**Hand-over note: visit to the wildlife survey contractor**

They watch game reserves and shorelines for poachers, and ordinary drones give the patrol away. They want an electric observation drone that passes for a soaring gull from the ground. They build and mend most of their own field equipment, so they expect spares they can order anywhere and repairs with hand tools. They will take 20 a year.

What they need:

- Span 2.2 m. Take-off mass under 4 kg, the limit of their permit.
- No packed piece longer than 1.2 m.
- Payload up to 0.5 kg. The first fit is a daylight and a thermal camera, looking from the horizon to straight down, ahead and to both sides.
- 1.5 hours at 12 m/s on one charge, drawing 70 W on average. Their chargers and spares are for 14.4 V.
- Gusts and pull-ups to 4 g.
- Launch from their existing rail. Its carriage has three 4 mm cross pins at one height: one in front, and two 158 mm behind it, 80 mm apart. It pulls with up to 110 N. At the rail's end it stops, its front arm drops, and the aircraft must leave forwards.
- Landing on grass or gravel, without a runway, at up to 1.5 m/s of sink. The cameras must survive every landing.
- Work from -10 to +40 °C, in dew and short showers.

Money: a works cost of about €7,000 without cameras, and no more than €3,000 of tooling in all.

Our side: the shop mills, turns, welds, cuts and bends sheet, routes wood and prints plastics in a 380 mm chamber. Regular suppliers do castings, mouldings, extrusions, laminates, springs, rubber, circuit boards and finishing, and we buy from the model-aircraft and bearing trades.

## Design

**Loads and energy**

1. **Load cases.** I design for 2.8 kg. At 4 g that is 110 N of lift, or 55 N on each wing, taken 600 mm from the centreline. A sink of 1.5 m/s stopped in about 10 mm gives 320 N. The rail pulls with 110 N, 104 mm below the centre of gravity: 11.5 N m nose up.

2. **Battery.** 70 W for 1.5 h is 105 Wh. Twelve 18650 cells, 14.4 V and 10.5 Ah, hold 151 Wh. The rest is for climb, cold and ageing.

**A gull has no fin**

3. **Tailless layout.** A moving tail would keep the outline, but a gull's tail fan has only about 0.02 m², under 4% of the 0.56 m² wing. An upright fin spoils the disguise. So the wing trims itself with a reflexed section. Two elevons give pitch and roll, and one raised spoiler gives yaw.

4. **Control forces.** At 20 m/s a fully deflected elevon needs about 245 Pa × 0.037 m² × 0.081 m × 0.3 = 0.22 N m. Its servo gives 0.7 N m rated after the link. A spoiler needs under 0.01 N m and has 0.2.

**Shells without moulds**

5. **Printed nylon.** Laminated skins would be lighter, but moulds for hull, back and handed wing panels don't fit into €3,000. I print the shells in PA12 with their ribs, 0.8 mm thick in the wing and 0.9 mm or more in the hull. The 380 mm limit sets the bonded joints: wing panels of 371, 348 and 227 mm, and a hull in two.

6. **A spar that slides.** Nylon this thin can't carry the bending. Two carbon caps on a 2 mm plywood web run from y = 158 to 780 mm. Just outboard of the wing joiner, 55 N × 319 mm = 17.5 N m over caps 23 mm apart is 760 N, or 95 MPa in the 8 mm² upper cap. From 20 to -10 °C the nylon shrinks 2 mm more than the carbon. The spar is therefore bonded only over its first 20 mm; the rest is waxed and has 3 mm of end room.

7. **Wings that come off.** Each wing plugs in with a 13.9 × 11 mm carbon tube and a 5 mm pin bonded in its root, and one M4 screw keeps it. The roots rise at 13°, so one straight tube can't serve both; two meet in a bent aluminium sleeve. At the sleeve's mouth, 55 N × 535 mm = 29 N m gives 184 MPa if the tube carries it all.

**Balance, with the propeller at the tail**

8. **Motor amidships.** A tail motor is simpler, but moving its 115 g back 320 mm needs another 150 g of ballast in the head. I put it on the rear frame, with a 10 × 8 mm carbon shaft to the tail. The bare shaft whirls near 470 Hz at a modulus of 120 GPa; full speed is 100 Hz. The battery sits in the head, and four brass plates, 151 g, set the balance.

9. **A stiff tail.** Six 4 × 3 mm carbon stays hold the tail bearing. The nylon tail slides on their hub over an O-ring, because it changes 1.2 mm more in length. I estimate the tail's first mode near 120 Hz.

10. **Propeller.** At 6,000 rpm it takes about 0.4 N m. The motor gives 0.3 rated and 0.45 peak, so full throttle is for short climbs. A 6701 ball bearing takes the thrust. The blades fold aft for landing.

**Cameras that hide before touchdown**

11. **A half-turn turret.** Fixed below the belly, the 54 mm ball would need skids over 45 mm tall. A vertical slide needs 74 mm of travel and separate doors. Instead the gimbal stands inside a belly panel that turns over: ball out in flight, shut in for landing. With all 0.5 kg at the ball's centre, 37 mm from the axis, it needs 0.18 N m; the servo is rated 0.2.

12. **Latches.** Ground load must not reach that servo. Two rear stops and two 6 × 2 mm aluminium bolts hold the shut panel. Half a landing on its front edge gives 160 × 63 / 54 / 2 = 93 N per bolt.

13. **Pan and tilt.** Direct-drive motors with their own bearings give 0.02 N m each. That holds the light first fit, whose 23 g of cameras would need 0.006 N m even at the ball's rim; 0.5 kg on the gimbal would have to balance within 4 mm.

**Rail and ground**

14. **Skids and pins.** Two soles, 10 mm wide and 96 mm long on the flat, take the landing at 0.17 MPa on even ground; the 1.2 mm soles must still be worked out for a single stone. Forks in their heels take the rear rail pins, and an aluminium hook takes the front one. All open to the rear. At 3.2 kg the hook is held down with 62 N, and each fork bears 47 N.

**Power, air and wiring**

15. The XT60 battery plug is the isolator. Both wings, avionics and payload have separate fused converters, so a payload fault leaves the controls alive. A flank inlet cools speed controller and motor; a screened throat inlet cools battery and radios, with a dam and drains for rain. Servo leads pass through the ribs to a plug at each root. The back shell's leads have service loops, so it lifts before they are unplugged. Pitot and static hoses end at the air data sensor on the tray.

**Making, at 20 a year**

- Printed PA12: shells, wing panels, control surfaces, covers, turret and hubs. Closed cells need powder holes, and round seats stand upright in the powder.
- Laser-cut: plywood frames, trays and webs, varnished; aluminium motor plate, hook, wing tangs and bolts; brass trim plates; stainless screen; laminate horns; ABS lid; foam pad. All are flat outlines, and tapped and countersunk holes follow in a jig.
- Turned: coupling, adapter, bearing seat, spinner. Milled: propeller yoke.
- Bent: centre sleeve, reamed afterwards, and elevon pins. Cut to length: brass pitot and static tubes, spoiler wires.
- Resin-printed eyelids; an assembled, coated power board.
- Bought: carbon tube and strip, servos, motors, bearings, blades, hinges, battery, cameras, electronics, fasteners.

**Assembly and service**

1. Fit inserts, beak, trim plates, battery tray and speed controller to the front hull.
2. Join frames, tray, motor and avionics; bond them in and add the hook.
3. Bond on the rear hull with its stays, aligned by a dummy shaft; then fit shaft, yoke, blades and spinner.
4. Bond the wing panels, lay the spar in from below, close its channel, then fit surfaces and servos.
5. Bond the centre sleeve with both wings plugged in. Plug in the back's leads and screw it down.
6. Build the turret, hang it in its housing and fit that with four screws.
7. Load the battery, close the hatch and tape it.

Wing servos unplug under screwed covers, hinge pins draw out, and blades change with one screw each.

**Check against the brief**

- Gull likeness: to be tested from the ground.
- Span 2.2 m: met, 2,200 mm.
- Under 4 kg: to be weighed. My piece-by-piece estimate is 3.2 kg before wiring, over the 2.8 kg goal, and about 3.7 kg with full payload.
- Packed length 1.2 m: met. A wing with its joiner is 1.08 m; the body with blades folded is 0.98 m.
- Payload 0.5 kg: not met yet; only the light first fit has a place. The turret has only a tenth of torque in hand. Nor would 0.5 kg fit the 59 cm³ inside the ball at less than about 8.5 g/cm³, so a full payload needs a belly module of its own.
- View: met on the lens axes, by ±170° of pan and 120° of tilt. At the horizon the skids may show at the top of a wide picture: to the sides they begin about 15° above the lens axis, so the lens must be chosen to suit.
- 1.5 h at 12 m/s and 70 W: energy met in mild weather, 151 Wh at 14.4 V. The draw is to be tested, and so are the cells at -10 °C, where losing 30% would use up the reserve. At 3.7 kg the lift coefficient is about 0.7, so the stall margin is thin. Flights at height must find the stalling speed at full mass, and the autopilot must keep 20% above it; if that exceeds 12 m/s, the aircraft needs less mass or more wing.
- 4 g: to be tested. The sizing load is 4 g at 2.8 kg, but only 3.5 g at 3.2 kg and 3.0 g at 3.7 kg, so the wing needs a load test first. Wings, skids and latches must be sized for the permitted 4 kg: 4 g is then 78 N per wing, and the test must reach 1.5 times that, 118 N. The changes asked for in this list aren't in the model below yet; the strength of wings, skids and latches, the stall speed, the throttle lock and a turret that may jam out hold up its release.
- Rail: pin positions met, with throats 158 mm apart, forks spanning 76 to 82 mm across, and 4.5 mm slots at one height; release to be tested. Open blades sweep 94 mm below the skids, so the motor may start only once the aircraft is clear of the rail. The autopilot must hold the throttle shut until a set time after the rail's pull, and then open it only at flying speed; launches without blades, at full mass, must set that time and show that the aircraft still has flying speed when it ends.
- Landing: to be tested. At 3.7 kg the same stop gives about 420 N, not 320 N. These are means: a force that rises evenly peaks at twice that, and skids and latches must be sized for the peak. A turret stuck out would land on its ball, and the hook clears the skids' plane by only 0.5 mm. The turret needs a stronger servo, for which the cradle must find room and the payload's converter more current. Should it still jam, would the buyer land in a net, or take skids over 45 mm tall that show in flight and stand in the cameras' view to both sides?
- Temperature and showers: room for growth is provided; wet running is to be tested, as is the heat of battery, motor and speed controller at +40 °C, and the hatch needs fresh tape each flight.
- Cost: not costed; parts, labour and tooling must be added up against €7,000 and €3,000 before release. Mould-free shells, laser-cut flats and trade parts serve it.
- Spares and repair: open. Motor, servos, bearings and blades are trade parts, but shells, frames and turned parts are ours. The buyer needs their files or a stock, and repairs with hand tools must be tried.

One more risk remains: whole-body vibration modes may lie within the propeller's speeds. A tap test on the first airframe will show which speeds to avoid.

design.py (build123d, millimetres) builds the pieces and their assembly, and ends with product, the parts list, where each made piece names the folder of its shop programs. Its other words: bodies: what moves as one, the first standing still; joins: how the copies of a body hold; joints: a tree, each at 0 in the pose drawn; stops: copies that meet at the end of a range; loops: pins that close a linkage; cables: drawn only; order: each copy with the way it comes from, and how far; show: about six seconds of the product at work; yearly: how many are made in a year; spec: the ratings, loads, sizes and flows of such a product; drives: what moves each axis; tools: tool points with their payload; balances: it walks, flies, swims or balances. Part 1 of 4:

FILE: design.py
"""Gull-shaped observation drone: a 2.2 m flying wing with elevons, spoilers, a folding pusher propeller and a camera turret that turns out of the belly.

x points to the beak, y along the left wing. Handed pieces are drawn for the left side and mirrored.
"""

import math
from bisect import bisect
from collections import namedtuple
from functools import cache
from itertools import accumulate

from build123d import *


# ---------------------------------------------------------------- outer form
# Hull rows, tail to beak: x, half width, keel, back, height of the widest line, fullness above and below it, half width of the tail fan
HULL = [
    (-412, 31, 53, 112, 87, 2.0, 2.1, 83), (-395, 30, 55, 108, 87, 2.0, 2.2, 83), (-375, 29, 57, 104, 87, 2.1, 2.3, 78),
    (-345, 30, 57, 104, 86, 2.0, 2.1, 66), (-300, 37, 51, 107, 86, 2.0, 2.0, 48), (-250, 47, 36, 112, 85, 2.1, 2.1, 26),
    (-190, 58, 15, 122, 83, 2.3, 2.2, 8), (-130, 66, 7, 133, 82, 2.4, 2.5, 0), (-60, 72, 5, 143, 80, 2.5, 2.7, 0),
    (0, 74, 5, 149, 80, 2.6, 2.8, 0), (60, 73, 5, 148, 80, 2.7, 2.8, 0), (100, 69, 6, 143, 79, 2.8, 2.8, 0),
    (137, 64, 8, 136, 77, 2.9, 2.8, 0), (170, 58, 10, 128, 74, 3.0, 2.8, 0), (205, 52, 13, 122, 71, 3.1, 2.7, 0),
    (240, 45, 19, 115, 67, 3.0, 2.5, 0), (260, 40, 24, 109, 64, 2.6, 2.4, 0), (275, 34, 28, 101, 61, 2.3, 2.3, 0),
    (288, 28, 31, 90, 58, 2.1, 2.2, 0), (300, 22, 34, 81, 56, 2.0, 2.1, 0), (315, 16, 36, 75, 55, 2.0, 2.0, 0),
    (332, 12, 37, 74, 55, 2.0, 2.0, 0), (350, 10, 37, 73, 54, 2.0, 2.0, 0), (372, 8, 37, 71, 52, 2.1, 1.9, 0),
    (386, 6, 41, 66, 50, 2.1, 1.9, 0), (395, 4, 43, 58, 48, 2.0, 2.0, 0), (400, 1, 44, 48, 46, 2.0, 2.0, 0)]
TAIL_X, BEAK_X = HULL[0][0], HULL[-1][0]
FAN_EDGE, FAN_CORNER = 1.5, (-397, 82)
# Wing rows, root to tip: y, leading edge x and z, trailing edge x and z, thickness and camber in per cent of the chord
WING = [
    (14, 118, 114, -228, 104, 13.5, 2.6), (40, 118, 119, -214, 107, 13.5, 2.6), (70, 107, 126, -203, 112, 12.5, 2.3),
    (110, 92, 135, -202, 118, 10.8, 2.1), (154, 81, 145, -207, 126, 10.0, 2.1), (230, 75, 164, -216, 143, 9.6, 2.1),
    (310, 83, 185, -215, 162, 9.3, 2.1), (390, 113, 204, -197, 178, 9.1, 2.1), (440, 140, 212, -181, 184, 8.9, 2.1),
    (490, 164, 214, -164, 185, 8.7, 2.1), (560, 167, 207, -151, 179, 8.8, 2.0), (660, 122, 185, -159, 165, 9.0, 1.8),
    (760, 61, 159, -183, 151, 9.2, 1.6), (860, 8, 140, -197, 137, 9.4, 1.5), (960, -45, 127, -194, 125, 9.6, 1.3),
    (1030, -95, 117, -186, 117, 9.8, 1.2), (1075, -135, 113, -179, 114, 11, 1.0), (1100, -161, 113, -171, 113, 14, 0)]
TIP_Y, TRAILING_EDGE = WING[-1][0], 0.9
REFLEX = 0.72  # the camber line crosses the chord here, so that the wing trims in cruise with its elevons neutral
ROOT_BLEND = [(-0.9, 4), (-0.6, 11), (0, 13), (0.3, 22), (0.65, 24), (0.9, 7)]  # round the wing's section from below, and how far the blend reaches on to wing and back
# Seams as seen from the side (x, z): round the back shell, and between head and beak
BACK_SEAM = [(-238, 175), (-238, 108), (-224, 97), (-190, 91), (-100, 86), (10, 86), (86, 79), (125, 81), (131, 90), (132, 126), (138, 136), (139, 175)]
BEAK_SEAM = [(308, 84), (316, 73), (334, 66), (325, 60), (312, 58), (297, 57), (280, 54.5), (280, 53.5), (297, 52), (305, 50), (301, 25), (410, 25), (410, 84)]
GAPE = [(306, 52), (330, 53), (350, 53), (372, 51), (386, 47), (393, 45)]
NOSTRIL, NOSTRIL_SIZE = (355, 64), (11, 2.5)
EYE_X, EYE_Z, EYE_SLANT = 245, 82, 7
EYELID, EYE_D, EYE_SOCKET = (31, 18, 2.6), 13, 2
HATCH_X, HATCH_SIZE, HATCH_CORNER = 196, (98, 62), 5
HATCH_TAPE = (8, 0.15)  # seals the hatch's seam for each flight
HATCH_WALL, HATCH_LIP = 1.1, (2, 1)  # a lip runs under the seam and the nail notch
TAIL_VENT, TAIL_VENT_SIZE = (-254, -20), (12, 2)
FLANK_VENT = [(8, 84), (88, 77), (88, 80), (70, 84), (45, 86), (8, 88)]  # a slit along the seam, under each wing
STATIC_AT, STATIC_LENGTH = (56, 49), 12  # the static port, in the right flank
WHIP, WHIP_D = [(67, 147), (68, 173), (75, 202), (91, 234), (111, 264)], 4.5

# ---------------------------------------------------------------- shells
SKIN, HULL_WALL, BLEND_WALL, TAIL_EXTRA, RIB, END_RIB, FLANGE = 0.8, 0.9, 1, 0.45, 0.8, 1.5, 6
SEAM, BOND, FILL, PLAY = 0.3, 0.1, 0.2, 0.3  # between shells; bond line; the same where filled epoxy takes up the sintering's error; between sintered pieces that move
ROOT_Y = 154
WRIST_Y, OUTER_Y, HULL_JOINT_X = 525, 873, -44  # bonded joints, for a build chamber of 380
INNER_RIBS, OUTER_RIBS, TIP_RIBS, STUB_RIBS = (215, 277, 339, 401, 463), (556, 632, 705, 760, 815), (925, 975, 1020), (105,)
HULL_RIBS, STRUT, STRUT_Z = (-95, -145, -275, -320), 6, 66  # a strut across the first rib takes the grip of the hand that carries the bird
RIB_MARGIN, RIB_HOLE, SOLID_TIP = 3, 58, 34

# ---------------------------------------------------------------- spars and wing roots
DIHEDRAL, JOINER_X, JOINER_Z = 13, 5, 146.5
JOINER_D, JOINER_BORE, JOINER_IN, JOINER_OUT = 13.9, 11, 140, 130  # roll-wrapped carbon tube that is sold ground, to slide in a 14 H7 bore
SLEEVE_D, SLEEVE_WALL, SLEEVE_BEND, SLEEVE_LEG, SLEEVE_BORE, SLEEVE_DEPTH, SLEEVE_LEAD_IN = 17, 2, 64, 52, 14, 50, 0.6  # both legs are reamed after bending
SADDLES, SADDLE, STUB_BORE = (-131, -104), (22, 4), 15
# The main spar runs unbroken from the root over the wrist: two carbon caps on a plywood web, in a channel that covers shut from below.
# Nylon grows 2 mm more than the spar in 30 K. So the spar is bonded only over its first 20 mm; the rest is waxed and slides, with room at its end.
MAIN_X, MAIN_FROM, MAIN_TO, MAIN_FLOAT, UPPER_CAP, LOWER_CAP = 22, 158, 780, 3, (8, 1), (6, 1.5)
WEB_T, WEB_CHORD, WEB_POST = 2, 3, 5  # outboard of the joiner it has round holes, which leave so much along and between them
# Fillets of epoxy widen each cap's bond to 5, for 1.3 MPa at 4 g; they are not drawn
CHANNEL_W, CHANNEL_LIPS, CHANNEL_POST, SPAR_COVER = UPPER_CAP[0] + 2 * FILL, (3.5, 2.5), 5, 4  # its walls are windows between two lips; the covers' legs are bonded to the lower one
SPAR_FROM, SPAR_TO, SPAR_D, SPAR_BORE, SPAR_LENGTH = (-2, 698, 170.5), (-74, 925, 131), 8, 6, 245  # the outer spar overlaps it, and carries the tip
# The tubes are bedded in short collars at the ribs, and bonded only at one: the joiner at the root, the outer spar at the tip's joint. In the others they are waxed and slide.
COLLAR, COLLAR_WALL, SEAT_RIB, TUBE_FLOAT = 10, 1.2, 2.5, 1
PIN_AT, PIN_D, PIN_LENGTH = (-130, 15), 5, 50
TANG_AT, TANG, TANG_HOLE, LOCK_SEAT = (-75, 7.5), (11, 6, 40), 11, 7
PLUG_AT, PLUG = (-45, 4), (16, 8, 10)  # six-pole MPX plug
DOWEL_D, DOWEL_LENGTH, WING_DOWELS = 3, 16, ((-62, WRIST_Y, 0), (-88, OUTER_Y, 0.6), (90, WRIST_Y, 1.2))  # x, y, and the float of its hole along the chord

# ---------------------------------------------------------------- control surfaces
ELEVON_FROM, ELEVON_TO, ELEVON_LENGTH, ELEVON_RAKE = (-83, 515, 194.2), (-110, 964, 131.4), 454, 6
ELEVON_THROW, ELEVON_RAISED = 20, {1: 0, -1: 18}
ELEVON_HINGES, ELEVON_RIBS = (26, 102, 255, 410), (60, 125, 190, 255, 320, 385)
LEAF, LEAF_SLANT, LEAF_FLOAT, BARREL_D = (14, 16, 0.8), -8, 1.5, 2.6  # the leaves are bonded in slots that leave them float along the hinge
ELEVON_WIRE, WIRE_REACH, WIRE_LEG, WIRE_BEND, WIRE_PLAY = 1, 18, 4, 2, 0.04  # each hinge's pin is drawn out by its leg, from below
KEEPER = (1, 2.5, 2)  # a pip beside each pin's leg, which passes it only when turned aft
HINGE_GAP, BEVEL, POWDER_HOLE, POWDER_PITCH = 0.6, 24, 6, 13
HORN, HORN_T, HORN_TAB = (-3, -12), 1.5, (-24, -7, 7)
SPOILER_FROM, SPOILER_TO, SPOILER_LENGTH, SPOILER_WIDTH = (-12.5, 668, 188.5), (-18.5, 871, 146.5), 207, 15
SPOILER_THROW, SPOILER_HINGES, SPOILER_WIRE = 60, (30, 100, 170), 1  # the wire's free outer end springs up out of the trough, to be drawn
SPOILER_KNUCKLE_D, KNUCKLE, KNUCKLE_GAPS = 3.2, 6, (0.3, 0.6, 0.9)  # the lug by the horn locates the blade, the others float
TROUGH_FRONT, TROUGH_FLOOR, SPOILER_HORN, SPOILER_WIRE_LENGTH = 2, 3.3, (2.3, 8.7), SPOILER_LENGTH + 2
Servo = namedtuple("Servo", "length height thick shaft_in arm")
WING_SERVO, MICRO_SERVO, TURRET_SERVO = Servo(30, 30, 10, 7, 7), Servo(23, 17, 8, 5.5, 8), Servo(23, 17, 8, 5.5, 4.5)
LUG, LUG_HOLE, LUG_T, ARM_Z, ARM_T = 6.5, 3.5, 2, 3.8, 1.6
CLEVIS, CLEVIS_W, CLEVIS_SLOT, CLEVIS_THROAT, CLEVIS_THREAD, CLEVIS_PIN, HORN_HOLE = 16, 3.4, 2, 9, 6, 1.57, 1.6
COVER_T, COVER_LEDGE, POST_D, POST_FLOOR, LINK_SLOT = 1.3, 2.5, 6.4, 3, 5.2

# ---------------------------------------------------------------- inside the hull
PLY, FRONT_FRAME_X, REAR_FRAME_X, FRAME_RING = 3, 112, -40, 11
TRAY_Z, TRAY_HALF, TRAY_TABS, TRAY_TAB = 88, 57, (-34, 34), 20
PILLARS, PILLAR_D, TAIL_SCREW = [(x, y) for x in (95, -16) for y in (-36, 36)], 8, (-220, 95)  # with the turret half out, a driver reaches the pillars' screws through its well
SPINE_T, SPINE_Z = 0.9, 112  # webs that carry the body's weight from the pillars to the centre sleeve
KNEES = {55: [(36, 112), (56, 103), (62, 89), (64, 76), (80, 76), (80, 160), (36, 160)], -100: [(0, 119), (40, 119), (62, 90), (80, 90), (80, 160), (0, 160)]}  # by x: they back the shoulders
TAIL_SCREWS_Y = (-13, 13)  # either side of the drive shaft
TRAY_WINDOWS = [(8, 0, (20, 44)), (6, 40, (24, 20)), (6, -40, (24, 20)), (96, 19, (22, 18)), (96, -19, (22, 18)), (REAR_FRAME_X + PLY, 0, (17, 46))]  # the last clears the motor plate's nuts
HULL_DOWELS = [(-58, 34), (58, 34)]
BATTERY, BATTERY_X, BATTERY_Z, CELL_D, STRAPS, STRAP = (76, 57, 70), 222, 32, 19, (198, 226), (16, 1.2)  # as far forward as the head allows
CRADLE_X, CRADLE_HALF, CRADLE_SCREWS, CRADLE_SINK = (150, BATTERY_X + BATTERY[0] / 2), BATTERY[1] / 2, [(161, -14), (161, 14)], 6.8
CRADLE_TONGUE, FRONT_STOP = (4, 20), (34, 12)
BATTERY_LOOP = (8, 40, 13)  # of webbing, with room for a finger, by which the pack is lifted out
BATTERY_STOP, STOP_STALK, STOP_WING, STOP_STUD = (19, 8), 8, (20, 4, 14), (20, 12)  # its wing stands above the pack, just under the hatch
STOP_X = BATTERY_X - BATTERY[0] / 2 - BATTERY_STOP[0] / 2 - PLAY
# The neutral point lies at x = 19. The trim plates set the centre of gravity 5 to 8 % of the 280 chord ahead of it; each moves it by 1 %.
TRIM, TRIM_PLATES, TRIM_X, TRIM_Z, TRIM_SCREWS = (50, 32, 3), 4, 278, 70, 22
MAGNET, MAGNETS = (5, 2), [(152, 125), (240, 109)]
SWITCH_X, SWITCH_Z, SWITCH_SUNK, SWITCH_FLOOR = 142, 62, 11, 2.5  # the arming button, sunk in the left flank
# The carriage of the launch rail holds the bird by three cross pins: one in the hook, and one in the fork at each skid's heel.
# At the rail's end the carriage stops and its front arm drops, and the bird slides forward off all three.
# A pull of 110 N, 104 under the centre of gravity, is 11.5 N m nose up. The pins stand 158 apart: the hook's tine is held down with 62 N, and each fork bears 47 N.
RAIL_SLOT, HOOK_THROAT, FORK_THROAT = (3.5, 8), 23, -20  # for pins of 4 mm; the hook's throat from the front frame, the forks' in x
HOOK_T, HOOK_SCREWS = 6, (28, 37)
HOOK = [(0, 7), (HOOK_THROAT, RAIL_SLOT[1]), (HOOK_THROAT, RAIL_SLOT[0]), (10, 3), (10, 0.5), (27, 0.5), (38, 9), (38, 16), (11, 22), (11, 41), (0, 41)]
HOOK_NOSE, HOOK_UPRIGHT = HOOK[7], HOOK[-2][0]
PITOT_FROM, PITOT_TO, PITOT_D, PITOT_WALL, PITOT_LENGTH = (BEAK_X + 4, 0, 46), (285, 0, 44), 3, 0.5, 90  # its mouth faces the stream just ahead of the beak's tip
BOARD_Z, BOARD, BOARD_HOLES, SPACER, XT60_PITCH = 76, (88, 64, 1.6), (78, 54), 5, 7.2
BOARD_PLUGS = {"battery": (22, -22), "motor": (-20, -22), "left wing": (-27, 27), "right wing": (-14, 27), "throttle": (-2, 27), "signals": (11, 27),
               "arming": (24, 27), "autopilot": (39, 14), "payload": (39, 1.5), "video": (39, -9)}
# Cooling air enters by two sunk ramps, and leaves by the open tail ahead of the propeller: where the ramp starts, its throat, its width there
THROAT_INLET = ((254, 0, 22), (205, 0, 23), 30)  # for battery, power board and radios
SCREEN, SCREEN_AT, SCREEN_SLOT, SCREEN_SLOTS, SCREEN_PITCH = (34, 10.5, 0.5), (203.5, 14.5), (1, 7.5), 16, 1.9  # in that throat; it stops clippings
DAM_X, DRAIN_D, DRAINS = 178.5, 2.5, [(181.5, -5), (181.5, 5)]  # behind it the air must rise round the battery tray; water stays ahead of a dam, and drains
FLANK_INLET = ((90, 70, 62), (-5, 60, 62), 32)  # over the speed controller, and through the duct on to the motor
DUCT = [(-5, 60, 78, 46, 78), (-20, 52, 70, 49, 78), (-34, 33, 53, 54, 79), (-36, 33, 53, 54, 79)]  # x, y from and to, z from and to
ESC_AT, ESC, ESC_WINDOW = 38, (52, 26, 10), (9, 26, 11)  # along the ramp; its heat sink lies bare in a window of the ramp's floor
AUTOPILOT_X, AUTOPILOT, AUTOPILOT_HOLES, DAMPER = 48, (40, 40, 13), 30.5, (7, 7)  # M3 on the usual 30.5 square
RADIO_AT, VIDEO_AT, RECEIVER_AT, AIRSPEED_AT = (48, 41), (48, -41), (-18, 0), (92, 0)
RADIO, VIDEO, RECEIVER, AIRSPEED = (44, 26, 9), (36, 26, 9), (18, 28, 6), (20, 14, 9)
GNSS_AT, GNSS, GNSS_HOLES = (-185, 0, 103), (40, 40, 1.6), 33  # its compass lies 100 behind the motor
LEAD_EYE, LEAD_EYE_SIZE = (-100, 0, 125), (12, 6)  # in the rear knee: it keeps that lead off the shaft
# Every lead of the back shell has a service loop, so that the back lifts 100 clear before it is unplugged on top of the tray
TRAY_SOCKETS, TRAY_SOCKET, PLUG_NOSE, PLUG_GRIP = [(-14, 23, 0), (-14, -23, 0), (23, -26, 90)], (14, 7, 7), (12, 5, 4), 6  # x, y, turn: left wing, right wing, navigation
COAX_JACK, COAX_PLUG, JACK_Z = (3, 3), (5, 9), 4  # MMCX, on the telemetry radio
WHIP_SOCKET_Z, SMA = 143, 6.35  # SMA bulkhead, 1/4-36 thread

# ---------------------------------------------------------------- camera module
# The turret stands on the inside of a belly panel, the cradle. That turns half over: it is out in flight, and shut in for launch and landing.
BAY_X, BAY, BAY_CORNER, BAY_SCREWS, BAY_SEAT = 38, (134, 96), 8, (88, 87.4), 23
BAY_LUG, SILL_T, SILL_Z = 8, 1.3, (27, 39)  # the sills' height at the frames, and between the lugs
FLIP_Z, WELL_R, WELL_HALF, WELL_WALL, WELL_TOP = 19, 65, 38, 1.1, 33
RUNNER, RUNNER_T, SOLE_T = [(-67, 13), (-67, 1.5), (-45, 0), (51, 0), (62, 4), (67, 11), (67, 14.5)], 3, 1.2  # the bird lands on these two skids, which flank the whole cradle
CRADLE, CRADLE_WALL, CHEEK_Y, CHEEK_END, CRADLE_RIBS = (126, 75), 1.2, 35.5, 14, (-62.4, -34)
# A lidded box across the cradle's front keeps the wet from the gimbal controller and the latches; silicone seals its leads in their window
BOX_REAR, BOX_STEP, BOX_TOP, LID_T, LID_SCREWS, BOX_WINDOW = (17.5, 26), (11, 14.5), 19, 1, [(32, 33), (32, -33), (59, 0)], ((-27.5, -6.5), (10, 15.5))
# A bolt at each front corner locks the shut cradle to the housing: ground loads pass there and at the rear stops, and not through the turret's servo
LATCH_AT, LATCH_SERVO, LATCH_STROKE, SLIDER, SLIDER_LUG = (54, 18.5, 10), (21, 15, 5), 7, 4, 2
BOLT, BOLT_TAIL, BOLT_PLAY, BOLT_GUIDE = (25, 6, 2), 3, 0.2, 8
HUB_D, HUB_BORE, HUB_SCREW_Y, HUB_SCREW_TURN, LEAD_SLOT = 15, 5, 44.5, 60, (4, 40.5)
BALL_R, BALL_HALF, BALL_WALL, BALL_SPLIT = 27, 19, 1.5, 8
GIMBAL_MOTOR, GIMBAL_BORE, ROTOR_HOLES, STATOR_HOLES = (28, 13), 5, 12, 16
Bearing = namedtuple("Bearing", "bore d wide inner shield")
FORK_T, FORK_W, BRIDGE, IDLER = 3, 24, 28.5, Bearing(3, 7, 3, 4.3, 5.9)
PAN_Z, PAN_OFFSET = 11.5, 8  # the pan axis lies toward the tilt motor, which the ball balances
PAN_PAD, PAN_WASHER, PAD_SQUEEZE, PAD_FLOOR = (24, 9, 2), (6, 2, 1.5), 0.5, 1.5  # the pan motor floats between foam and rubber
BALL_Z = PAN_Z + GIMBAL_MOTOR[1] + FORK_T + BRIDGE
LENS_D, LENS_Z, CAMERA_FACE, CAP_SCREWS = 12, 10.5, 9, [(14.5, 11), (-14.5, -11)]
GIMBAL_BOARD, GIMBAL_BOARD_AT, IMU, IMU_X = (24, 22, 6), (BAY_X + 33, -18, 9), (14, 12, 3), -22.5

# ---------------------------------------------------------------- propeller drive
# For balance the motor stands on the rear frame and drives through a shaft
SHAFT_Z, PLATE_T, PLATE_SCREWS = 80, 2, (36, 22)
PROPELLER_TURN, BLADE_SWEEP = 2.5, 8
MOTOR_D, MOTOR_LENGTH, SHAFT_D, SHAFT_FLAT, SHAFT_OUT, MOTOR_CROSS = 35, 36, 5, 2, 17, (25, 19)
# A ball and cross pin slide in a slotted cup on the motor: they take up misalignment, and the hull's growth with heat
CUP_Z, CUP_D, CUP_LENGTH, CUP_DEPTH, CUP_PLAY, SET_SCREW_Z = 41, 10, 22, 8, 0.05, 6
COUPLING_Z, KNOB_D, KNOB_TIP, KNOB_NECK, COUPLING_BODY, COUPLING_COLLAR, CROSS_PIN = 59, 6, 2.5, 4.5, 9, 2, (2, 10)
TUBE_D, TUBE_BORE, TUBE_LENGTH, SPIGOT_D, SPIGOT = 10, 8, 293, 7.9, 15
TAIL_BEARING, JOURNAL, NECK_D, NECK, ADAPTER_D, ADAPTER_BODY, ADAPTER_BORE = Bearing(12, 18, 4, 14.2, 16.2), 7, 13.5, 7, 18, 19, (5.5, 28)
# The tail bearing takes the thrust and keeps the shaft in: each of its rings lies between a shoulder and a snap ring
SEAT_D, SEAT_LENGTH, SEAT_SHOULDER, SEAT_PLAY, SEAT_LEAD_IN = 21, 8, (16.6, 1.5), 0.01, 0.4
SHAFT_RING, BORE_RING, RING_T, GROOVE = (14.1, 11.5), (18.8, 16.2), 1, 1.1  # outside and inside of the snap rings DIN 9927 12 and DIN 9928 18
# Six carbon stays, in three vees, carry that bearing from the motor's frame, and put the tail's first mode near 120 Hz, over the 100 of full speed
STAY_D, STAY_BORE, STAY_LENGTH, STAY_SOCKET, STAY_CLEAR = 4, 3, 374, 12, 6
STAYS = [((-26, 48.5, TRAY_Z - STAY_D / 2 - BOND), (-400, 2.4, 90)), ((-26, 58.5, TRAY_Z + PLY / 2), (-400, 10.7, 76.6)),
         ((-31.5, 4, 15), (-400, 8.3, 72.4))]  # the left ones: foot, and aim at the hub
# The nylon tail grows 1.2 mm more than the stays in 30 K: it slides on their hub, on an O-ring that also damps it
STAY_HUB_D, STAY_HUB_WALL, STAY_HUB_BORE, TAIL_SLEEVE, SPOKE, CORD, CORD_GROOVE = 24, 3, 13, (0.5, 6.5), 1.6, 2, (1.6, 2.7)
PILOT_D, PILOT, STUD_D, STUD, RELIEF, RELIEF_D, DRIVE_PIN, DRIVE_PIN_R, PIN_PRESS = 8, 6, 6, 10, 2, 4.6, (2, 8), 6.5, 0.02  # two drive pins, which balance each other
YOKE_T, YOKE_W, YOKE_SLOT, FOLD_R, BLADE_ROOT, BLADE_PIN = 8, 14, 8.2, 21, 8, 3  # for the usual folding blade with an 8 mm root
YOKE_HOLE, YOKE_HOLE_R = 4.5, 12  # they lighten it
SPINNER_D, SPINNER_BODY, SPINNER_LENGTH, SPINNER_THREAD, SPANNER_HOLE = 14, 10, 17, 10, (2.5, 2.5)
# Blade rows: distance from its pin, chord, thickness, pitch angle
BLADE = [(6, 6.5, 6, 40), (20, 12, 5.5, 38), (36, 21, 4, 32), (54, 25, 3, 26), (78, 21, 2.4, 19), (110, 15, 1.8, 14), (140, 12, 1.4, 11), (153, 7, 1, 10)]

SIDES = (1, -1)  # left, right
FAR = 400


# ================================================================ planes and plain features
def along(start, end):
    """A plane whose z runs from start to end; in the left wing its x points forward and its y down."""
    way = (Vector(end) - Vector(start)).normalized()
    return Plane(start, x_dir=Vector(1, 0, 0) - way * way.X, z_dir=way)


def shifted(plane, x=0, y=0, z=0):
    return Plane(plane.from_local_coords((x, y, z)), plane.x_dir, plane.z_dir)


def spun(plane, degrees):
    return Plane(plane.origin, plane.x_dir.rotate(Axis((0, 0, 0), plane.z_dir), degrees), plane.z_dir)


def downward(plane, x, y, z):
    """At that point of a wing's plane, with z along the plane's y."""
    return Plane(plane.from_local_coords((x, y, z)), plane.x_dir, plane.y_dir)


def rod(d, z0, z1, on=Plane.XY, x=0, y=0):
    return Solid.make_cylinder(d / 2, z1 - z0, shifted(on, x, y, z0))


def mouth(d, on, way):
    """The lead-in of a hole that runs from a plane along (1) or against (-1) its z."""
    return Solid.make_cone(d / 2 + 1.5, d / 2 - 0.5, 2, Plane(on.offset(-way).origin, on.x_dir, on.z_dir * way))


def block(x, y, z, on=Plane.XY):
    return Solid.make_box(x[1] - x[0], y[1] - y[0], z[1] - z[0], shifted(on, x[0], y[0], z[0]))


def about(size, middle=0):
    return middle - size / 2, middle + size / 2


def prism(corners, z0, z1, on=Plane.XY):
    return Solid.extrude(Face(Wire.make_polygon([on.from_local_coords((x, y, z0)) for x, y in corners])), on.z_dir * (z1 - z0))


def pad(size, radius, z0, z1, on=Plane.XY, grow=0):
    with BuildPart() as part:
        with BuildSketch(on.offset(z0)):
            RectangleRounded(size[0] + 2 * grow, size[1] + 2 * grow, radius + grow)
        extrude(amount=z1 - z0)
    return part.part


def grid(dx, dy):
    return [(x, y) for x in about(dx) for y in about(dy)]


def steps(a, b, count):
    return [a + (b - a) * k / count for k in range(count + 1)]


def turned(point, degrees):
    c, s = math.cos(math.radians(degrees)), math.sin(math.radians(degrees))
    return point[0] * c - point[1] * s, point[0] * s + point[1] * c


def between(rows, s):
    """The row at s, on smooth curves through the rows."""
    k = min(max(bisect([r[0] for r in rows], s) - 1, 0), len(rows) - 2)

    def slope(j, i):
        a, b, c = rows[max(j - 1, 0)], rows[j], rows[min(j + 1, len(rows) - 1)]
        if a is b or b is c:
            return (c[i] - a[i]) / (c[0] - a[0])
        p, q = b[0] - a[0], c[0] - b[0]
        return ((b[i] - a[i]) * q / p + (c[i] - b[i]) * p / q) / (p + q)

    h = rows[k + 1][0] - rows[k][0]
    t = (s - rows[k][0]) / h
    return [(1 + 2 * t) * (1 - t) ** 2 * rows[k][i] + t * (1 - t) ** 2 * h * slope(k, i) + t * t * (3 - 2 * t) * rows[k + 1][i] + t * t * (t - 1) * h * slope(k + 1, i)
            for i in range(1, len(rows[0]))]


def mirrored(left):
    with BuildPart() as right:
        add(left)
        mirror(about=Plane.XZ, mode=Mode.REPLACE)
    return right.part


# ================================================================ the wing's skin
def foil_point(y, s):
    """A reflexed section at station y: s runs from -1 (lower trailing edge) through 0 (nose) to 1 (upper trailing edge)."""
    le_x, le_z, te_x, te_z, thick, camber = between(WING, y)
    u, chord = s * s, le_x - te_x
    half = chord * thick / 20 * (0.2969 * abs(s) - 0.126 * u - 0.3516 * u ** 2 + 0.2843 * u ** 3 - 0.1036 * u ** 4) + TRAILING_EDGE / 2 * u  # NACA four-digit thickness
    mean = le_z + (te_z - le_z) * u + chord * camber * 0.08 * u * (1 - u) * (1 - u / REFLEX)
    return Vector(le_x - chord * u, y, mean + math.copysign(half, s))


def skin_z(x, y, side):
    """Height of the upper (1) or lower (-1) skin."""
    le_x, _, te_x, *_ = between(WING, y)
    return foil_point(y, side * math.sqrt((le_x - x) / (le_x - te_x))).Z


def mid_wing(x, y):
    return Vector(x, y, (skin_z(x, y, 1) + skin_z(x, y, -1)) / 2)


def skin_y(plane, x, z, side):
    """Where the plane's y, through (x, z), meets the upper or lower skin."""
    y = 0
    for _ in range(4):
        p = plane.from_local_coords((x, y, z))
        y += (skin_z(p.X, p.Y, side) - p.Z) / plane.y_dir.Z
    return y


def inward_normal(y, s):
    return (foil_point(y, s + 0.001) - foil_point(y, s - 0.001)).cross(foil_point(y + 1, s) - foil_point(y - 1, s)).normalized()


def foil(y, wall=0):
    le_x, _, te_x, _, thick, _ = between(WING, y)
    end = math.sqrt(1 - 2 * wall / (0.021 * thick * (le_x - te_x)))
    points = []
    for s in [end * math.sin(a) / math.sin(1.1) for a in steps(-1.1, 1.1, 20)]:
        normal = inward_normal(y, s)
        inward = Vector(normal.X, 0, normal.Z)
        points.append(foil_point(y, s) + inward * (wall / inward.length ** 2))
    return Wire([Edge.make_spline(points, parameters=list(range(len(points)))), Edge.make_line(points[-1], points[0])])


@cache
def wing_loft(y0, y1, wall=0, pitch=36):
    """The wing between two stations; with a wall, the room inside it."""
    return Solid.make_loft([foil(y, wall) for y in steps(y0, y1, round((y1 - y0) / pitch))])


JOINER = Plane((JOINER_X, ROOT_Y, JOINER_Z), (1, 0, 0), (0, *turned((1, 0), DIHEDRAL)))
SPAR = along(SPAR_FROM, SPAR_TO)
ELEVON = along(ELEVON_FROM, ELEVON_TO)
SPOILER = along(SPOILER_FROM, SPOILER_TO)
SPAR_LINE = [SPAR_FROM[:2], SPAR_TO[:2], (-135, 1050)]  # in plan: the outer spar, and the web that runs on into the tip
JOINER_SEATS = (ROOT_Y, INNER_RIBS[1])


def at_root(x, y):
    """The joiner's plane, moved to where its line through (x, y) crosses the root seam."""
    return shifted(JOINER, x, y, -y * math.tan(math.radians(DIHEDRAL)))


def spar_zone(y):
    """From where to where along the chord the rib at y stays solid, round joiner and spars."""
    edges = [*(about(CHANNEL_W + 5.6, MAIN_X) if y <= MAIN_TO else []), *([JOINER_X - 10] if y <= JOINER_SEATS[1] else [])]
    for (x0, y0), (x1, y1) in zip(SPAR_LINE, SPAR_LINE[1:]):
        if y0 < y <= y1:
            edges += about(SPAR_D + 6, x0 + (x1 - x0) * (y - y0) / (y1 - y0))
    return min(edges), max(edges)


def rib_holes(y):
    """Lightening holes of the rib at y, ahead of and behind the spar: middle, length, height, slant."""
    le_x, _, te_x, *_ = between(WING, y)
    spar = spar_zone(y)
    rear = ELEVON_FROM[0] + (ELEVON_TO[0] - ELEVON_FROM[0]) * (y - ELEVON_FROM[1]) / ELEVON_LENGTH + 4 if ELEVON_FROM[1] < y < ELEVON_TO[1] else te_x + 0.16 * (le_x - te_x)
    holes = []
    for a, b in ((spar[1], le_x - 5), (rear, spar[0])):
        count = math.ceil((b - a) / RIB_HOLE)
        for x in steps(a, b, 2 * count)[1::2]:
            length, slope = (b - a) / count - RIB_MARGIN, mid_wing(x + 1, y).Z - mid_wing(x, y).Z
            height = min(skin_z(x, y, 1) - skin_z(x, y, -1) - 2 * RIB_MARGIN - 1, length - 1)
            holes.append((mid_wing(x, y), length, max(height, 3), math.degrees(math.atan(slope))))
    return holes


def rib(y, y0, y1):
    with BuildPart() as part:
        with BuildSketch(Plane.XZ.offset(-y1)):
            Rectangle(2 * FAR, 2 * FAR)
            for middle, length, height, slant in rib_holes(y):
                with Locations((middle.X, middle.Z)):
                    Ellipse(length / 2, height / 2, rotation=slant, mode=Mode.SUBTRACT)
        extrude(amount=y1 - y0)
    return part.part


def ribs(stations):
    return [rib(y, *about(RIB, y)) for y in stations]


def tip_web():
    a, b = map(Vector, SPAR_LINE[1:])
    return block((0, (b - a).length), about(RIB), (0, FAR), Plane(a, b - a, (0, 0, 1)))


def cap_height(y, side):
    """Of the outer face of the upper (1) or lower (-1) spar cap, which lies level across its width."""
    if side > 0:
        return min(skin_z(x, y, 1) for x in about(UPPER_CAP[0], MAIN_X)) - SKIN - BOND - FILL
    return max(skin_z(x, y, -1) for x in about(LOWER_CAP[0] / 2, MAIN_X)) + SKIN + FILL


def cap_line(side, rise):
    """(y, z) along the main spar and a little past its ends, so far above the outer face of that cap."""
    return Edge.make_spline([Vector(y, cap_height(y, side) + rise) for y in steps(MAIN_FROM - 1, MAIN_TO + MAIN_FLOAT + 1, 18)])


def arch(side, width, low, high, span=(MAIN_FROM, MAIN_TO), x=0):
    """A strip along the main spar, from low to high above the outer face of that cap."""
    with BuildPart() as strip:
        with BuildSketch(Plane.YZ.offset(x)):
            with BuildLine():
                curves = [cap_line(side, rise) for rise in (low, high)]
                add(curves)
                for end in (0, 1):
                    Line(*(curve @ end for curve in curves))
            make_face()
            with Locations((sum(span) / 2, 0)):
                Rectangle(span[1] - span[0], 2 * FAR, mode=Mode.INTERSECT)
        extrude(amount=width / 2, both=True)
    return strip.part


def channel_walls(stations):
    """Either side of the main spar: whole at these ribs, and widest at the joiner's seats."""
    post = lambda y: CHANNEL_POST * (3 if y in JOINER_SEATS else 1)
    with BuildPart() as walls:
        with BuildSketch(Plane.YZ.offset(MAIN_X)):
            Polygon((ROOT_Y - 2, 0), (MAIN_TO + MAIN_FLOAT + END_RIB, 0), (MAIN_TO + MAIN_FLOAT + END_RIB, FAR), (ROOT_Y - 2, FAR), align=None)
            for a, b in zip(stations, stations[1:]):
                ends = [(y, cap_height(y, -1) + CHANNEL_LIPS[0], cap_height(y, 1) - CHANNEL_LIPS[1]) for y in (a + post(a), b - post(b))]
                window = Polygon(*((y, low) for y, low, _ in ends), *((y, high) for y, _, high in ends[::-1]), align=None, mode=Mode.PRIVATE)
                add(window.face().fillet_2d(3, window.vertices()), mode=Mode.SUBTRACT)
        extrude(amount=CHANNEL_W / 2 + RIB, both=True)
    return walls.part


def channel():
    return arch(1, CHANNEL_W, -45, FILL, (MAIN_FROM - FILL, MAIN_TO + MAIN_FLOAT), MAIN_X)


def make_upper_cap():
    return arch(1, UPPER_CAP[0], -UPPER_CAP[1], 0)


def make_lower_cap():
    return arch(-1, LOWER_CAP[0], 0, LOWER_CAP[1])


def make_spar_web():
    """Flat: x runs along the span and y up."""
    lines = cap_line(-1, LOWER_CAP[1] + BOND), cap_line(1, -UPPER_CAP[1] - BOND)
    low, high = ([(p.X, p.Y) for p in line.positions(steps(0.002, 0.993, 32))] for line in lines)
    with BuildPart() as web:
        with BuildSketch():
            with BuildLine():
                for points in (low, high):
                    for k in range(0, len(points) - 1, 2):
                        ThreePointArc(*points[k:k + 3])
                for end in (0, -1):
                    Line(low[end], high[end])
            make_face()
            y = JOINER_SEATS[1] + 30
            while y < OUTER_RIBS[3] - 10:
                bottom, top = between(low, y)[0], between(high, y)[0]
                d = round(top - bottom - 2 * WEB_CHORD)
                with Locations((y, (bottom + top) / 2)):
                    Circle(d / 2, mode=Mode.SUBTRACT)
                y += d + WEB_POST
        extrude(amount=WEB_T)
    return web.part


def spar_cover(span):
    """Shuts the channel and the wing's torsion box, and hands the lift to the spar through its bonded legs."""
    floor, width = -FILL - SKIN, CHANNEL_W - 2 * BOND
    with BuildPart() as cover:
        add(arch(-1, width, floor, floor + SPAR_COVER, span))
        add(arch(-1, width - 2 * RIB, -FILL, 2 * SPAR_COVER, (span[0] - 0.5, span[1] + 0.5)), mode=Mode.SUBTRACT)
    return cover.part


def make_inner_spar_cover():
    return spar_cover((MAIN_FROM, INNER_RIBS[-1] - BOND))


def make_outer_spar_cover():
    """It laps the joint at the wrist."""
    return spar_cover((INNER_RIBS[-1] + BOND, MAIN_TO + MAIN_FLOAT - FILL))


def collars(d, on, stations):
    """Where the tube along that plane's z crosses these ribs."""
    return [rod(d + 2 * (FILL + COLLAR_WALL), *about(COLLAR + 8 * (y in (ROOT_Y, OUTER_Y)), (y - on.origin.Y) / on.z_dir.Y), on) for y in stations]


def spar_bore():
    return rod(SPAR_D + 2 * FILL, -TUBE_FLOAT, SPAR_LENGTH + 0.5, SPAR)


def wing_dowel(k):
    """At the tip's joint it lies along the outer spar, at the wrist along the span."""
    x, y, _ = WING_DOWELS[k]
    return Plane(mid_wing(x, y), *((SPAR.x_dir, SPAR.z_dir) if y == OUTER_Y else ((1, 0, 0), (0, 1, 0))))


def dowel_boss(k):
    return [rod(DOWEL_D + 3 + WING_DOWELS[k][2], *about(DOWEL_LENGTH + 4), wing_dowel(k)), block(about(1.2), about(40), about(DOWEL_LENGTH), wing_dowel(k))]


def dowel_hole(k):
    d = DOWEL_D + FILL
    with BuildPart() as hole:
        with BuildSketch(wing_dowel(k)):
            if WING_DOWELS[k][2]:
                SlotOverall(d + WING_DOWELS[k][2], d)
            else:
                Circle(d / 2)
        extrude(amount=DOWEL_LENGTH / 2 + 0.3, both=True)
    return hole.part


# ================================================================ servos and links
Control = namedtuple("Control", "hinge station horn servo shaft link elbow reach")  # reach: the bay runs on so far ahead, to lay the horn open
ELEVON_CONTROL = Control(ELEVON, 89, HORN, WING_SERVO, (66, -5.5), 70, -1, 0)
SPOILER_CONTROL = Control(SPOILER, 10, SPOILER_HORN, MICRO_SERVO, (-36, 17), 34, -1, 17)
CONTROLS = (ELEVON_CONTROL, SPOILER_CONTROL)


def servo_plane(control):
    return shifted(control.hinge, *control.shaft, control.station - ARM_Z)


def lug_holes(servo):
    return -servo.shaft_in - LUG_HOLE, servo.length - servo.shaft_in + LUG_HOLE


def lead_socket(servo):
    """In the floor of the servo's case: its lead unplugs there."""
    return Vector(servo.length - servo.shaft_in - 5, 0, -servo.height)


def lugs(control):
    """The middle of each mounting lug, with z toward the cover."""
    return [downward(servo_plane(control), x, 0, -control.servo.height / 2) for x in lug_holes(control.servo)]


def linkage(control, angle):
    """The pins at the horn and at the servo's arm, with the surface turned by angle."""
    horn, shaft = Vector(turned(control.horn, angle)), Vector(control.shaft)
    span, arm = (horn - shaft).length, control.servo.arm
    spread = math.degrees(math.acos((arm ** 2 + span ** 2 - control.link ** 2) / (2 * arm * span)))
    return horn, shaft + Vector(turned(tuple((horn - shaft).normalized() * arm), control.elbow * spread))


def cover_plane(control):
    """On the lower skin at the middle of the servo's cover, z into the wing; and the cover's size."""
    servo, plane = control.servo, servo_plane(control)
    x, z = (sum(lug_holes(servo)) + control.reach) / 2, (11 - servo.height) / 2
    on_skin = lambda x, z: plane.from_local_coords((x, skin_y(plane, x, z, -1), z))
    forward, outward = on_skin(x + 15, z) - on_skin(x - 15, z), on_skin(x, z + 15) - on_skin(x, z - 15)
    return Plane(on_skin(x, z), forward, forward.cross(outward)), (servo.length + 2 * (LUG + 2 + COVER_LEDGE) + control.reach, servo.height + 16 + 2 * COVER_LEDGE)


def servo_frame(control):
    plane, size = cover_plane(control)
    return [pad(size, 4, -3, COVER_T + 1.4, plane, 1.5), *(rod(POST_D, -30, -LUG_T / 2, lug) for lug in lugs(control))]


def servo_bay(control):
    plane, size = cover_plane(control)
    return [pad(size, 4, -3, COVER_T + BOND, plane, PLAY), pad(size, 4, 0, COVER_T + 2, plane, -COVER_LEDGE), *(rod(1.7, -LUG_T / 2 - 5.2, 0, lug) for lug in lugs(control))]


def servo_cover(control):
    plane, size = cover_plane(control)
    with BuildPart() as cover:
        add(pad(size, 4, -3, COVER_T, plane))
        add([rod(POST_D, LUG_T / 2, 14, lug) for lug in lugs(control)])
        add(wing_loft(WRIST_Y, OUTER_Y), mode=Mode.INTERSECT)
        for lug in lugs(control):
            add([rod(2.5, 0, 20, lug), rod(4.6, LUG_T / 2 + POST_FLOOR, 20, lug)], mode=Mode.SUBTRACT)
    return cover.part


@cache
def make_left_elevon_servo_cover():
    return servo_cover(ELEVON_CONTROL)


@cache
def make_left_spoiler_servo_cover():
    return servo_cover(SPOILER_CONTROL)


def make_right_elevon_servo_cover():
    return mirrored(make_left_elevon_servo_cover())


def make_right_spoiler_servo_cover():
    return mirrored(make_left_spoiler_servo_cover())


# ================================================================ wing panels
def elevon_plan(front, grow):
    """The elevon seen from above, from its square inner end to its raked outer end."""
    chord, end = 150, ELEVON_LENGTH + grow
    corners = [(front, -grow), (front, end), (-chord, end + (chord + front) * math.tan(math.radians(ELEVON_RAKE))), (-chord, -grow)]
    return prism(corners, *about(100), Plane(ELEVON.origin, ELEVON.x_dir, -ELEVON.y_dir))


def elevon_bay(wall=0):
    return elevon_plan(HINGE_GAP + wall, 0.6 + wall)


def knuckle_spans():
    """The spoiler's knuckles, either side of each of the wing's lugs."""
    return [about(KNUCKLE, z + way * (KNUCKLE + gap)) for z, gap in zip(SPOILER_HINGES, KNUCKLE_GAPS) for way in (-1, 1)]


def leaf_plane(station, moving, angle=0):
    """Of an elevon hinge's leaf: x runs from the pin into the wing, or into the elevon if that is turned by angle."""
    return spun(ELEVON.offset(station), LEAF_SLANT + moving * (180 + angle))


def leaf_backing(station, moving):
    length, width, thick = LEAF
    return block((-2, length), (-8, thick / 2 + 1.4) if not moving else (-thick / 2 - 1.4, 8), about(width + 2 * LEAF_FLOAT + 2.4), leaf_plane(station, moving))


def leaf_slot(station, moving):
    """Open at its far end, for powder and spare glue."""
    length, width, thick = LEAF
    span, plane = about(width + 2 * LEAF_FLOAT), leaf_plane(station, moving)
    return [block((0, length + 0.3), about(thick + 3 * BOND), span, plane), rod(BARREL_D + 2 * PLAY, *span, plane)]


def pin_keeper(station):
    high, deep, wide = KEEPER
    leg_end, beside = WIRE_BEND + WIRE_LEG, station + WIRE_REACH / 2 + WIRE_BEND + ELEVON_WIRE
    return block((HINGE_GAP - high, HINGE_GAP + SKIN / 2), (leg_end - deep, leg_end), (beside, beside + wide), ELEVON)

def trough(wall=0):
    return block((-SPOILER_WIDTH - 0.5 - wall, TROUGH_FRONT + wall), (-10, TROUGH_FLOOR + wall), (-0.5 - wall, SPOILER_LENGTH + 10), SPOILER)


def spoiler_cut():
    """The trough with the slot for the spoiler's horn, less the wing's lugs."""
    with BuildPart() as cut:
        add([trough(), block((-13, 5.5), (1, 8), about(LINK_SLOT, SPOILER_CONTROL.station), SPOILER)])
        for z in SPOILER_HINGES:
            add([rod(SPOILER_KNUCKLE_D, *about(KNUCKLE, z), SPOILER), block((0.2, 5), (-0.4, 5), about(KNUCKLE, z), SPOILER)], mode=Mode.SUBTRACT)
        add(rod(SPOILER_WIRE + PLAY, 0, SPOILER_LENGTH, SPOILER))
    return cut.part


def root_bosses():
    """Seats of the incidence pin, the tang and the plug, on both sides of the root seam."""
    pin, tang, plug = at_root(*PIN_AT), at_root(*TANG_AT), at_root(*PLUG_AT)
    return [rod(PIN_D + 3, *about(PIN_LENGTH + 6), pin), block(about(1.2), about(40), about(PIN_LENGTH), pin),
            block(about(TANG[0] + 3.5), (-TANG[1] / 2 - 1.5, 30), about(TANG[2] + 5), tang), block(about(PLUG[0] + 3.5), (-PLUG[1] / 2 - 1.5, 30), about(2 * PLUG[2] - 4), plug)]


def root_holes(play, way):
    return [mouth(JOINER_D + 1, Plane(JOINER.origin, (1, 0, 0), (0, 1, 0)), way), mouth(PIN_D + play, at_root(*PIN_AT), way),
            rod(PIN_D + play, *about(PIN_LENGTH + 1), at_root(*PIN_AT)), block(about(TANG[0] + play), about(TANG[1] + play), about(TANG[2] + 1), at_root(*TANG_AT)),
            block(about(PLUG[0] + BOND), about(PLUG[1] + BOND), about(2 * PLUG[2]), at_root(*PLUG_AT))]


@cache
def left_inner_wing():
    frame = [rib(ROOT_Y, ROOT_Y - 2, ROOT_Y + END_RIB), *ribs(INNER_RIBS), rib(WRIST_Y, WRIST_Y - END_RIB, WRIST_Y + 2), channel_walls((ROOT_Y, *INNER_RIBS, WRIST_Y))]
    # the joiner's two seats are thick ribs that hand its load to the main spar; the outer one is a cup with a vent
    seats = [*collars(JOINER_D, JOINER, JOINER_SEATS[:1]), rod(JOINER_D + 2 * (FILL + COLLAR_WALL), JOINER_OUT - COLLAR, JOINER_OUT + TUBE_FLOAT + 1.5, JOINER),
             *(block((spar_zone(y)[0], MAIN_X), about(SEAT_RIB * (1 + (y == ROOT_Y)), y), (0, FAR)) for y in JOINER_SEATS)]
    holes = [rod(JOINER_D + 2 * FILL, -10, JOINER_OUT + TUBE_FLOAT, JOINER), rod(JOINER_BORE, 0, JOINER_OUT + TUBE_FLOAT + 2, JOINER), *root_holes(BOND, 1), dowel_hole(0), dowel_hole(2)]
    with BuildPart() as room:
        add(wing_loft(ROOT_Y, WRIST_Y, SKIN))
        add([*frame, *seats, *root_bosses(), *dowel_boss(0), *dowel_boss(2), elevon_bay(SKIN)], mode=Mode.SUBTRACT)
    with BuildPart() as wing:
        add(wing_loft(ROOT_Y, WRIST_Y))
        add(room.part, mode=Mode.SUBTRACT)
        add([elevon_bay(), channel(), *holes], mode=Mode.SUBTRACT)
    return wing.part


@cache
def make_left_outer_wing():
    hinges, dowels = ELEVON_HINGES[:3], range(len(WING_DOWELS))
    frame = [rib(WRIST_Y, WRIST_Y - 2, WRIST_Y + END_RIB), *ribs(OUTER_RIBS), rib(OUTER_Y, OUTER_Y - END_RIB, OUTER_Y + 2), channel_walls((WRIST_Y, *OUTER_RIBS[:4]))]
    seats = [rod(SPAR_D + 2 * (FILL + COLLAR_WALL), -TUBE_FLOAT - 1.5, COLLAR + 2, SPAR), *collars(SPAR_D, SPAR, (*OUTER_RIBS[3:], OUTER_Y))]
    bosses = [*servo_frame(ELEVON_CONTROL), *servo_frame(SPOILER_CONTROL), *(boss for k in dowels for boss in dowel_boss(k)), *(leaf_backing(z, False) for z in hinges)]
    pushrod_slot = pad((28, LINK_SLOT), 2, -20, -2, downward(ELEVON, 27, 0, ELEVON_CONTROL.station))
    holes = [*servo_bay(ELEVON_CONTROL), *servo_bay(SPOILER_CONTROL), pushrod_slot, spar_bore(), rod(SPAR_BORE, -TUBE_FLOAT - 2, 1, SPAR), *map(dowel_hole, dowels),
             *(slot for z in hinges for slot in leaf_slot(z, False))]
    with BuildPart() as room:
        add(wing_loft(WRIST_Y, OUTER_Y, SKIN))
        add([*frame, *seats, *bosses, elevon_bay(SKIN), trough(SKIN)], mode=Mode.SUBTRACT)
    with BuildPart() as wing:
        add(wing_loft(WRIST_Y, OUTER_Y))
        add(room.part, mode=Mode.SUBTRACT)
        add([elevon_bay(), spoiler_cut(), channel(), *holes], mode=Mode.SUBTRACT)
        add([pin_keeper(z) for z in hinges])
    return wing.part


@cache
def make_left_wing_tip():
    hinge = ELEVON_HINGES[3]
    frame = [rib(OUTER_Y, OUTER_Y - 2, OUTER_Y + END_RIB), *ribs(TIP_RIBS), tip_web(), *collars(SPAR_D, SPAR, (OUTER_Y, TIP_RIBS[0]))]
    with BuildPart() as room:
        add(wing_loft(OUTER_Y, TIP_Y - SOLID_TIP, SKIN, 18))
        add([*frame, *dowel_boss(1), elevon_bay(SKIN), leaf_backing(hinge, False)], mode=Mode.SUBTRACT)
    with BuildPart() as tip:
        add(wing_loft(OUTER_Y, TIP_Y, 0, 18))
        add(room.part, mode=Mode.SUBTRACT)
        add([elevon_bay(), *leaf_slot(hinge, False), spar_bore(), dowel_hole(1)], mode=Mode.SUBTRACT)
        add(pin_keeper(hinge))
    return tip.part


@cache
def left_elevon():
    def outline(wall):
        nose = -HINGE_GAP - wall
        return prism([(nose, 0), (nose - 30 * math.tan(math.radians(BEVEL)), 30), (-120, 30), (-120, -10), (nose - 2, -10)], -1, FAR * 2, ELEVON) & elevon_plan(0, -wall)

    def middle(x, z):
        return (skin_y(ELEVON, x, z, 1) + skin_y(ELEVON, x, z, -1)) / 2

    station, (tab_rear, tab_front, tab_depth) = ELEVON_CONTROL.station, HORN_TAB
    # every cell is blown out through a row of holes in the bevel, which look straight at the trailing edge
    taken = [*((z, LEAF[1] / 2 + LEAF_FLOAT + 1.2) for z in ELEVON_HINGES), *((z, RIB) for z in ELEVON_RIBS), (station, HORN_T + 1)]
    vents = [z for z in range(POWDER_PITCH // 2, ELEVON_LENGTH - POWDER_HOLE, POWDER_PITCH) if all(abs(z - at) > half + POWDER_HOLE / 2 for at, half in taken)]
    with BuildPart() as cells:
        add(outline(SKIN))
        add([*(leaf_backing(z, True) for z in ELEVON_HINGES), *(block(about(FAR), about(100), about(RIB, z), ELEVON) for z in ELEVON_RIBS)], mode=Mode.SUBTRACT)
        add(block((tab_rear - 2, 0), (-10, 20), about(HORN_T + 3, station), ELEVON), mode=Mode.SUBTRACT)
        add([rod(5, *about(6, z), ELEVON, -20, middle(-20, z)) for z in (0, *ELEVON_RIBS, ELEVON_LENGTH)])
        add([rod(POWDER_HOLE, -10, 0, Plane(ELEVON.from_local_coords((0, middle(-5, z), z)), ELEVON.z_dir, ELEVON.x_dir)) for z in vents])
        add(wing_loft(ELEVON_FROM[1] - 15, ELEVON_TO[1] + 15, SKIN), mode=Mode.INTERSECT)
    with BuildPart() as elevon:
        add(outline(0))
        add([slot for z in ELEVON_HINGES for slot in leaf_slot(z, True)], mode=Mode.SUBTRACT)
        add(block((tab_rear - BOND, tab_front + BOND), (-10, tab_depth), about(HORN_T + BOND, station), ELEVON), mode=Mode.SUBTRACT)
        add(wing_loft(ELEVON_FROM[1] - 16, ELEVON_TO[1] + 16), mode=Mode.INTERSECT)
        add(cells.part, mode=Mode.SUBTRACT)
    return elevon.part


@cache
def make_left_spoiler():
    front, rear, station = -SPOILER_WIRE / 2 - PLAY, -SPOILER_WIDTH, SPOILER_CONTROL.station
    with BuildPart() as blade:
        for z in steps(0, SPOILER_LENGTH, 5):
            top_front, top_rear = (skin_y(SPOILER, x, z, 1) - 0.3 for x in (front, rear))
            with BuildSketch(SPOILER.offset(z)):
                Polygon((front, top_front), (front, 1.4), (rear, top_rear + 1.2), (rear, top_rear), align=None)
        loft()
        add([block((-2.1, 0), about(10), about(KNUCKLE + 2 * gap, z), SPOILER) for z, gap in zip(SPOILER_HINGES, KNUCKLE_GAPS)], mode=Mode.SUBTRACT)
        add([rod(SPOILER_KNUCKLE_D, *span, SPOILER) for span in knuckle_spans()])
        for z in SPOILER_HINGES:  # feet that shut on the floor of the trough
            add(block((-9, -5), (skin_y(SPOILER, -9, z, 1) + 0.8, TROUGH_FLOOR), about(2, z), SPOILER))
        with BuildSketch(SPOILER.offset(station)):
            Polygon((-1, 0.5), (0.8, 1.6), (SPOILER_HORN[0] + 1.6, SPOILER_HORN[1] - 1), (SPOILER_HORN[0] - 1.6, SPOILER_HORN[1] + 1), (-8, 0.2), align=None)
            with Locations(SPOILER_HORN):
                Circle(2.2)
                Circle((HORN_HOLE + BOND) / 2, mode=Mode.SUBTRACT)
        extrude(amount=HORN_T / 2, both=True)
        add(rod(SPOILER_WIRE + PLAY, 0, SPOILER_LENGTH, SPOILER), mode=Mode.SUBTRACT)
    return blade.part


def make_right_outer_wing():
    return mirrored(make_left_outer_wing())


def make_right_wing_tip():
    return mirrored(make_left_wing_tip())


def make_right_spoiler():
    return mirrored(make_left_spoiler())


def make_horn():
    tab_rear, tab_front, tab_depth = HORN_TAB
    with BuildPart() as horn:
        with BuildSketch(Plane.XY):
            Polygon((tab_rear, tab_depth), (tab_rear, 1), (HORN[0] - 1, HORN[1] - 3.5), (HORN[0] + 4.5, HORN[1] - 2), (tab_front, -2), (tab_front, tab_depth), align=None)
            fillet(vertices().filter_by_position(Axis.Y, -FAR, HORN[1]), 2.5)
            with Locations(HORN):
                Circle(HORN_HOLE / 2, mode=Mode.SUBTRACT)
        extrude(amount=HORN_T)
    return horn.part


def make_wing_tang():
    width, thick, length = TANG
    with BuildPart() as tang:
        with BuildSketch():
            RectangleRounded(width, length, 2)
            with Locations((0, -TANG_HOLE)):
                Circle(4 / 2, mode=Mode.SUBTRACT)  # M4
        extrude(amount=thick)
    return tang.part


def round_stock(d, length, bore=0, lead_in=0):
    with BuildPart() as stock:
        with BuildSketch():
            Circle(d / 2)
            if bore:
                Circle(bore / 2, mode=Mode.SUBTRACT)
        extrude(amount=length)
        if lead_in:
            chamfer(edges().filter_by(GeomType.CIRCLE).group_by(SortBy.RADIUS)[-1], lead_in)
    return stock.part


def make_elevon_wire():
    """A hinge pin along z, from its tip at z = 0; its leg points along x."""
    bend = (WIRE_BEND, 0, WIRE_REACH + WIRE_BEND)
    with BuildPart() as wire:
        with BuildLine():
            Line((0, 0, 0), (0, 0, WIRE_REACH))
            TangentArc((0, 0, WIRE_REACH), bend, tangent=(0, 0, 1))
            Line(bend, Vector(bend) + Vector(WIRE_LEG, 0, 0))
        with BuildSketch():
            Circle(ELEVON_WIRE / 2)
        sweep()
    return wire.part


def make_hinge_leaf(moving):
    """About its pin, which is tight in the fixed leaf's two knuckles and runs in the moving leaf's one."""
    length, width, thick = LEAF
    spans = [about(width / 2 - 0.1)] if moving else [about(width / 4, z) for z in about(width * 3 / 4)]
    with BuildPart() as leaf:
        add(block((BARREL_D / 2 + 0.2, length), about(thick), about(width)))
        for span in spans:
            add([rod(BARREL_D, *span), block((0, BARREL_D), about(thick), span)])
        add(rod(ELEVON_WIRE + (WIRE_PLAY if moving else -PIN_PRESS), *about(width)), mode=Mode.SUBTRACT)
        with Locations([Plane((length * 2 / 3, thick / 2, z), z_dir=(0, 1, 0)) for z in about(width / 2)]):
            Hole(1.2)  # the glue keys in here
    return leaf.part


def make_spoiler_wire():
    return round_stock(SPOILER_WIRE, SPOILER_WIRE_LENGTH)


def make_pitot_tube():
    return round_stock(PITOT_D, PITOT_LENGTH, PITOT_D - 2 * PITOT_WALL)


def make_static_port():
    return round_stock(PITOT_D, STATIC_LENGTH, PITOT_D - 2 * PITOT_WALL)


def make_centre_sleeve():
    """Two legs at the dihedral, in the plane YZ; the origin is where their axes meet."""
    leg = Vector(0, *turned((1, 0), DIHEDRAL))
    start = leg * SLEEVE_BEND * math.tan(math.radians(DIHEDRAL))
    end, flip = start + leg * SLEEVE_LEG, lambda p: Vector(0, -p.Y, p.Z)
    with BuildPart() as sleeve:
        with BuildLine():
            Line(end, start)
            TangentArc(start, flip(start), tangent=-leg)
            Line(flip(start), flip(end))
        with BuildSketch(Plane(end, (1, 0, 0), leg)):
            Circle(SLEEVE_D / 2)
            Circle(SLEEVE_D / 2 - SLEEVE_WALL, mode=Mode.SUBTRACT)
        sweep()
        with Locations([Plane(at, (1, 0, 0), way) for at, way in ((end, leg), (flip(end), flip(leg)))]):
            CounterSinkHole(SLEEVE_BORE / 2, SLEEVE_BORE / 2 + SLEEVE_LEAD_IN, SLEEVE_DEPTH, 90)
    return sleeve.part
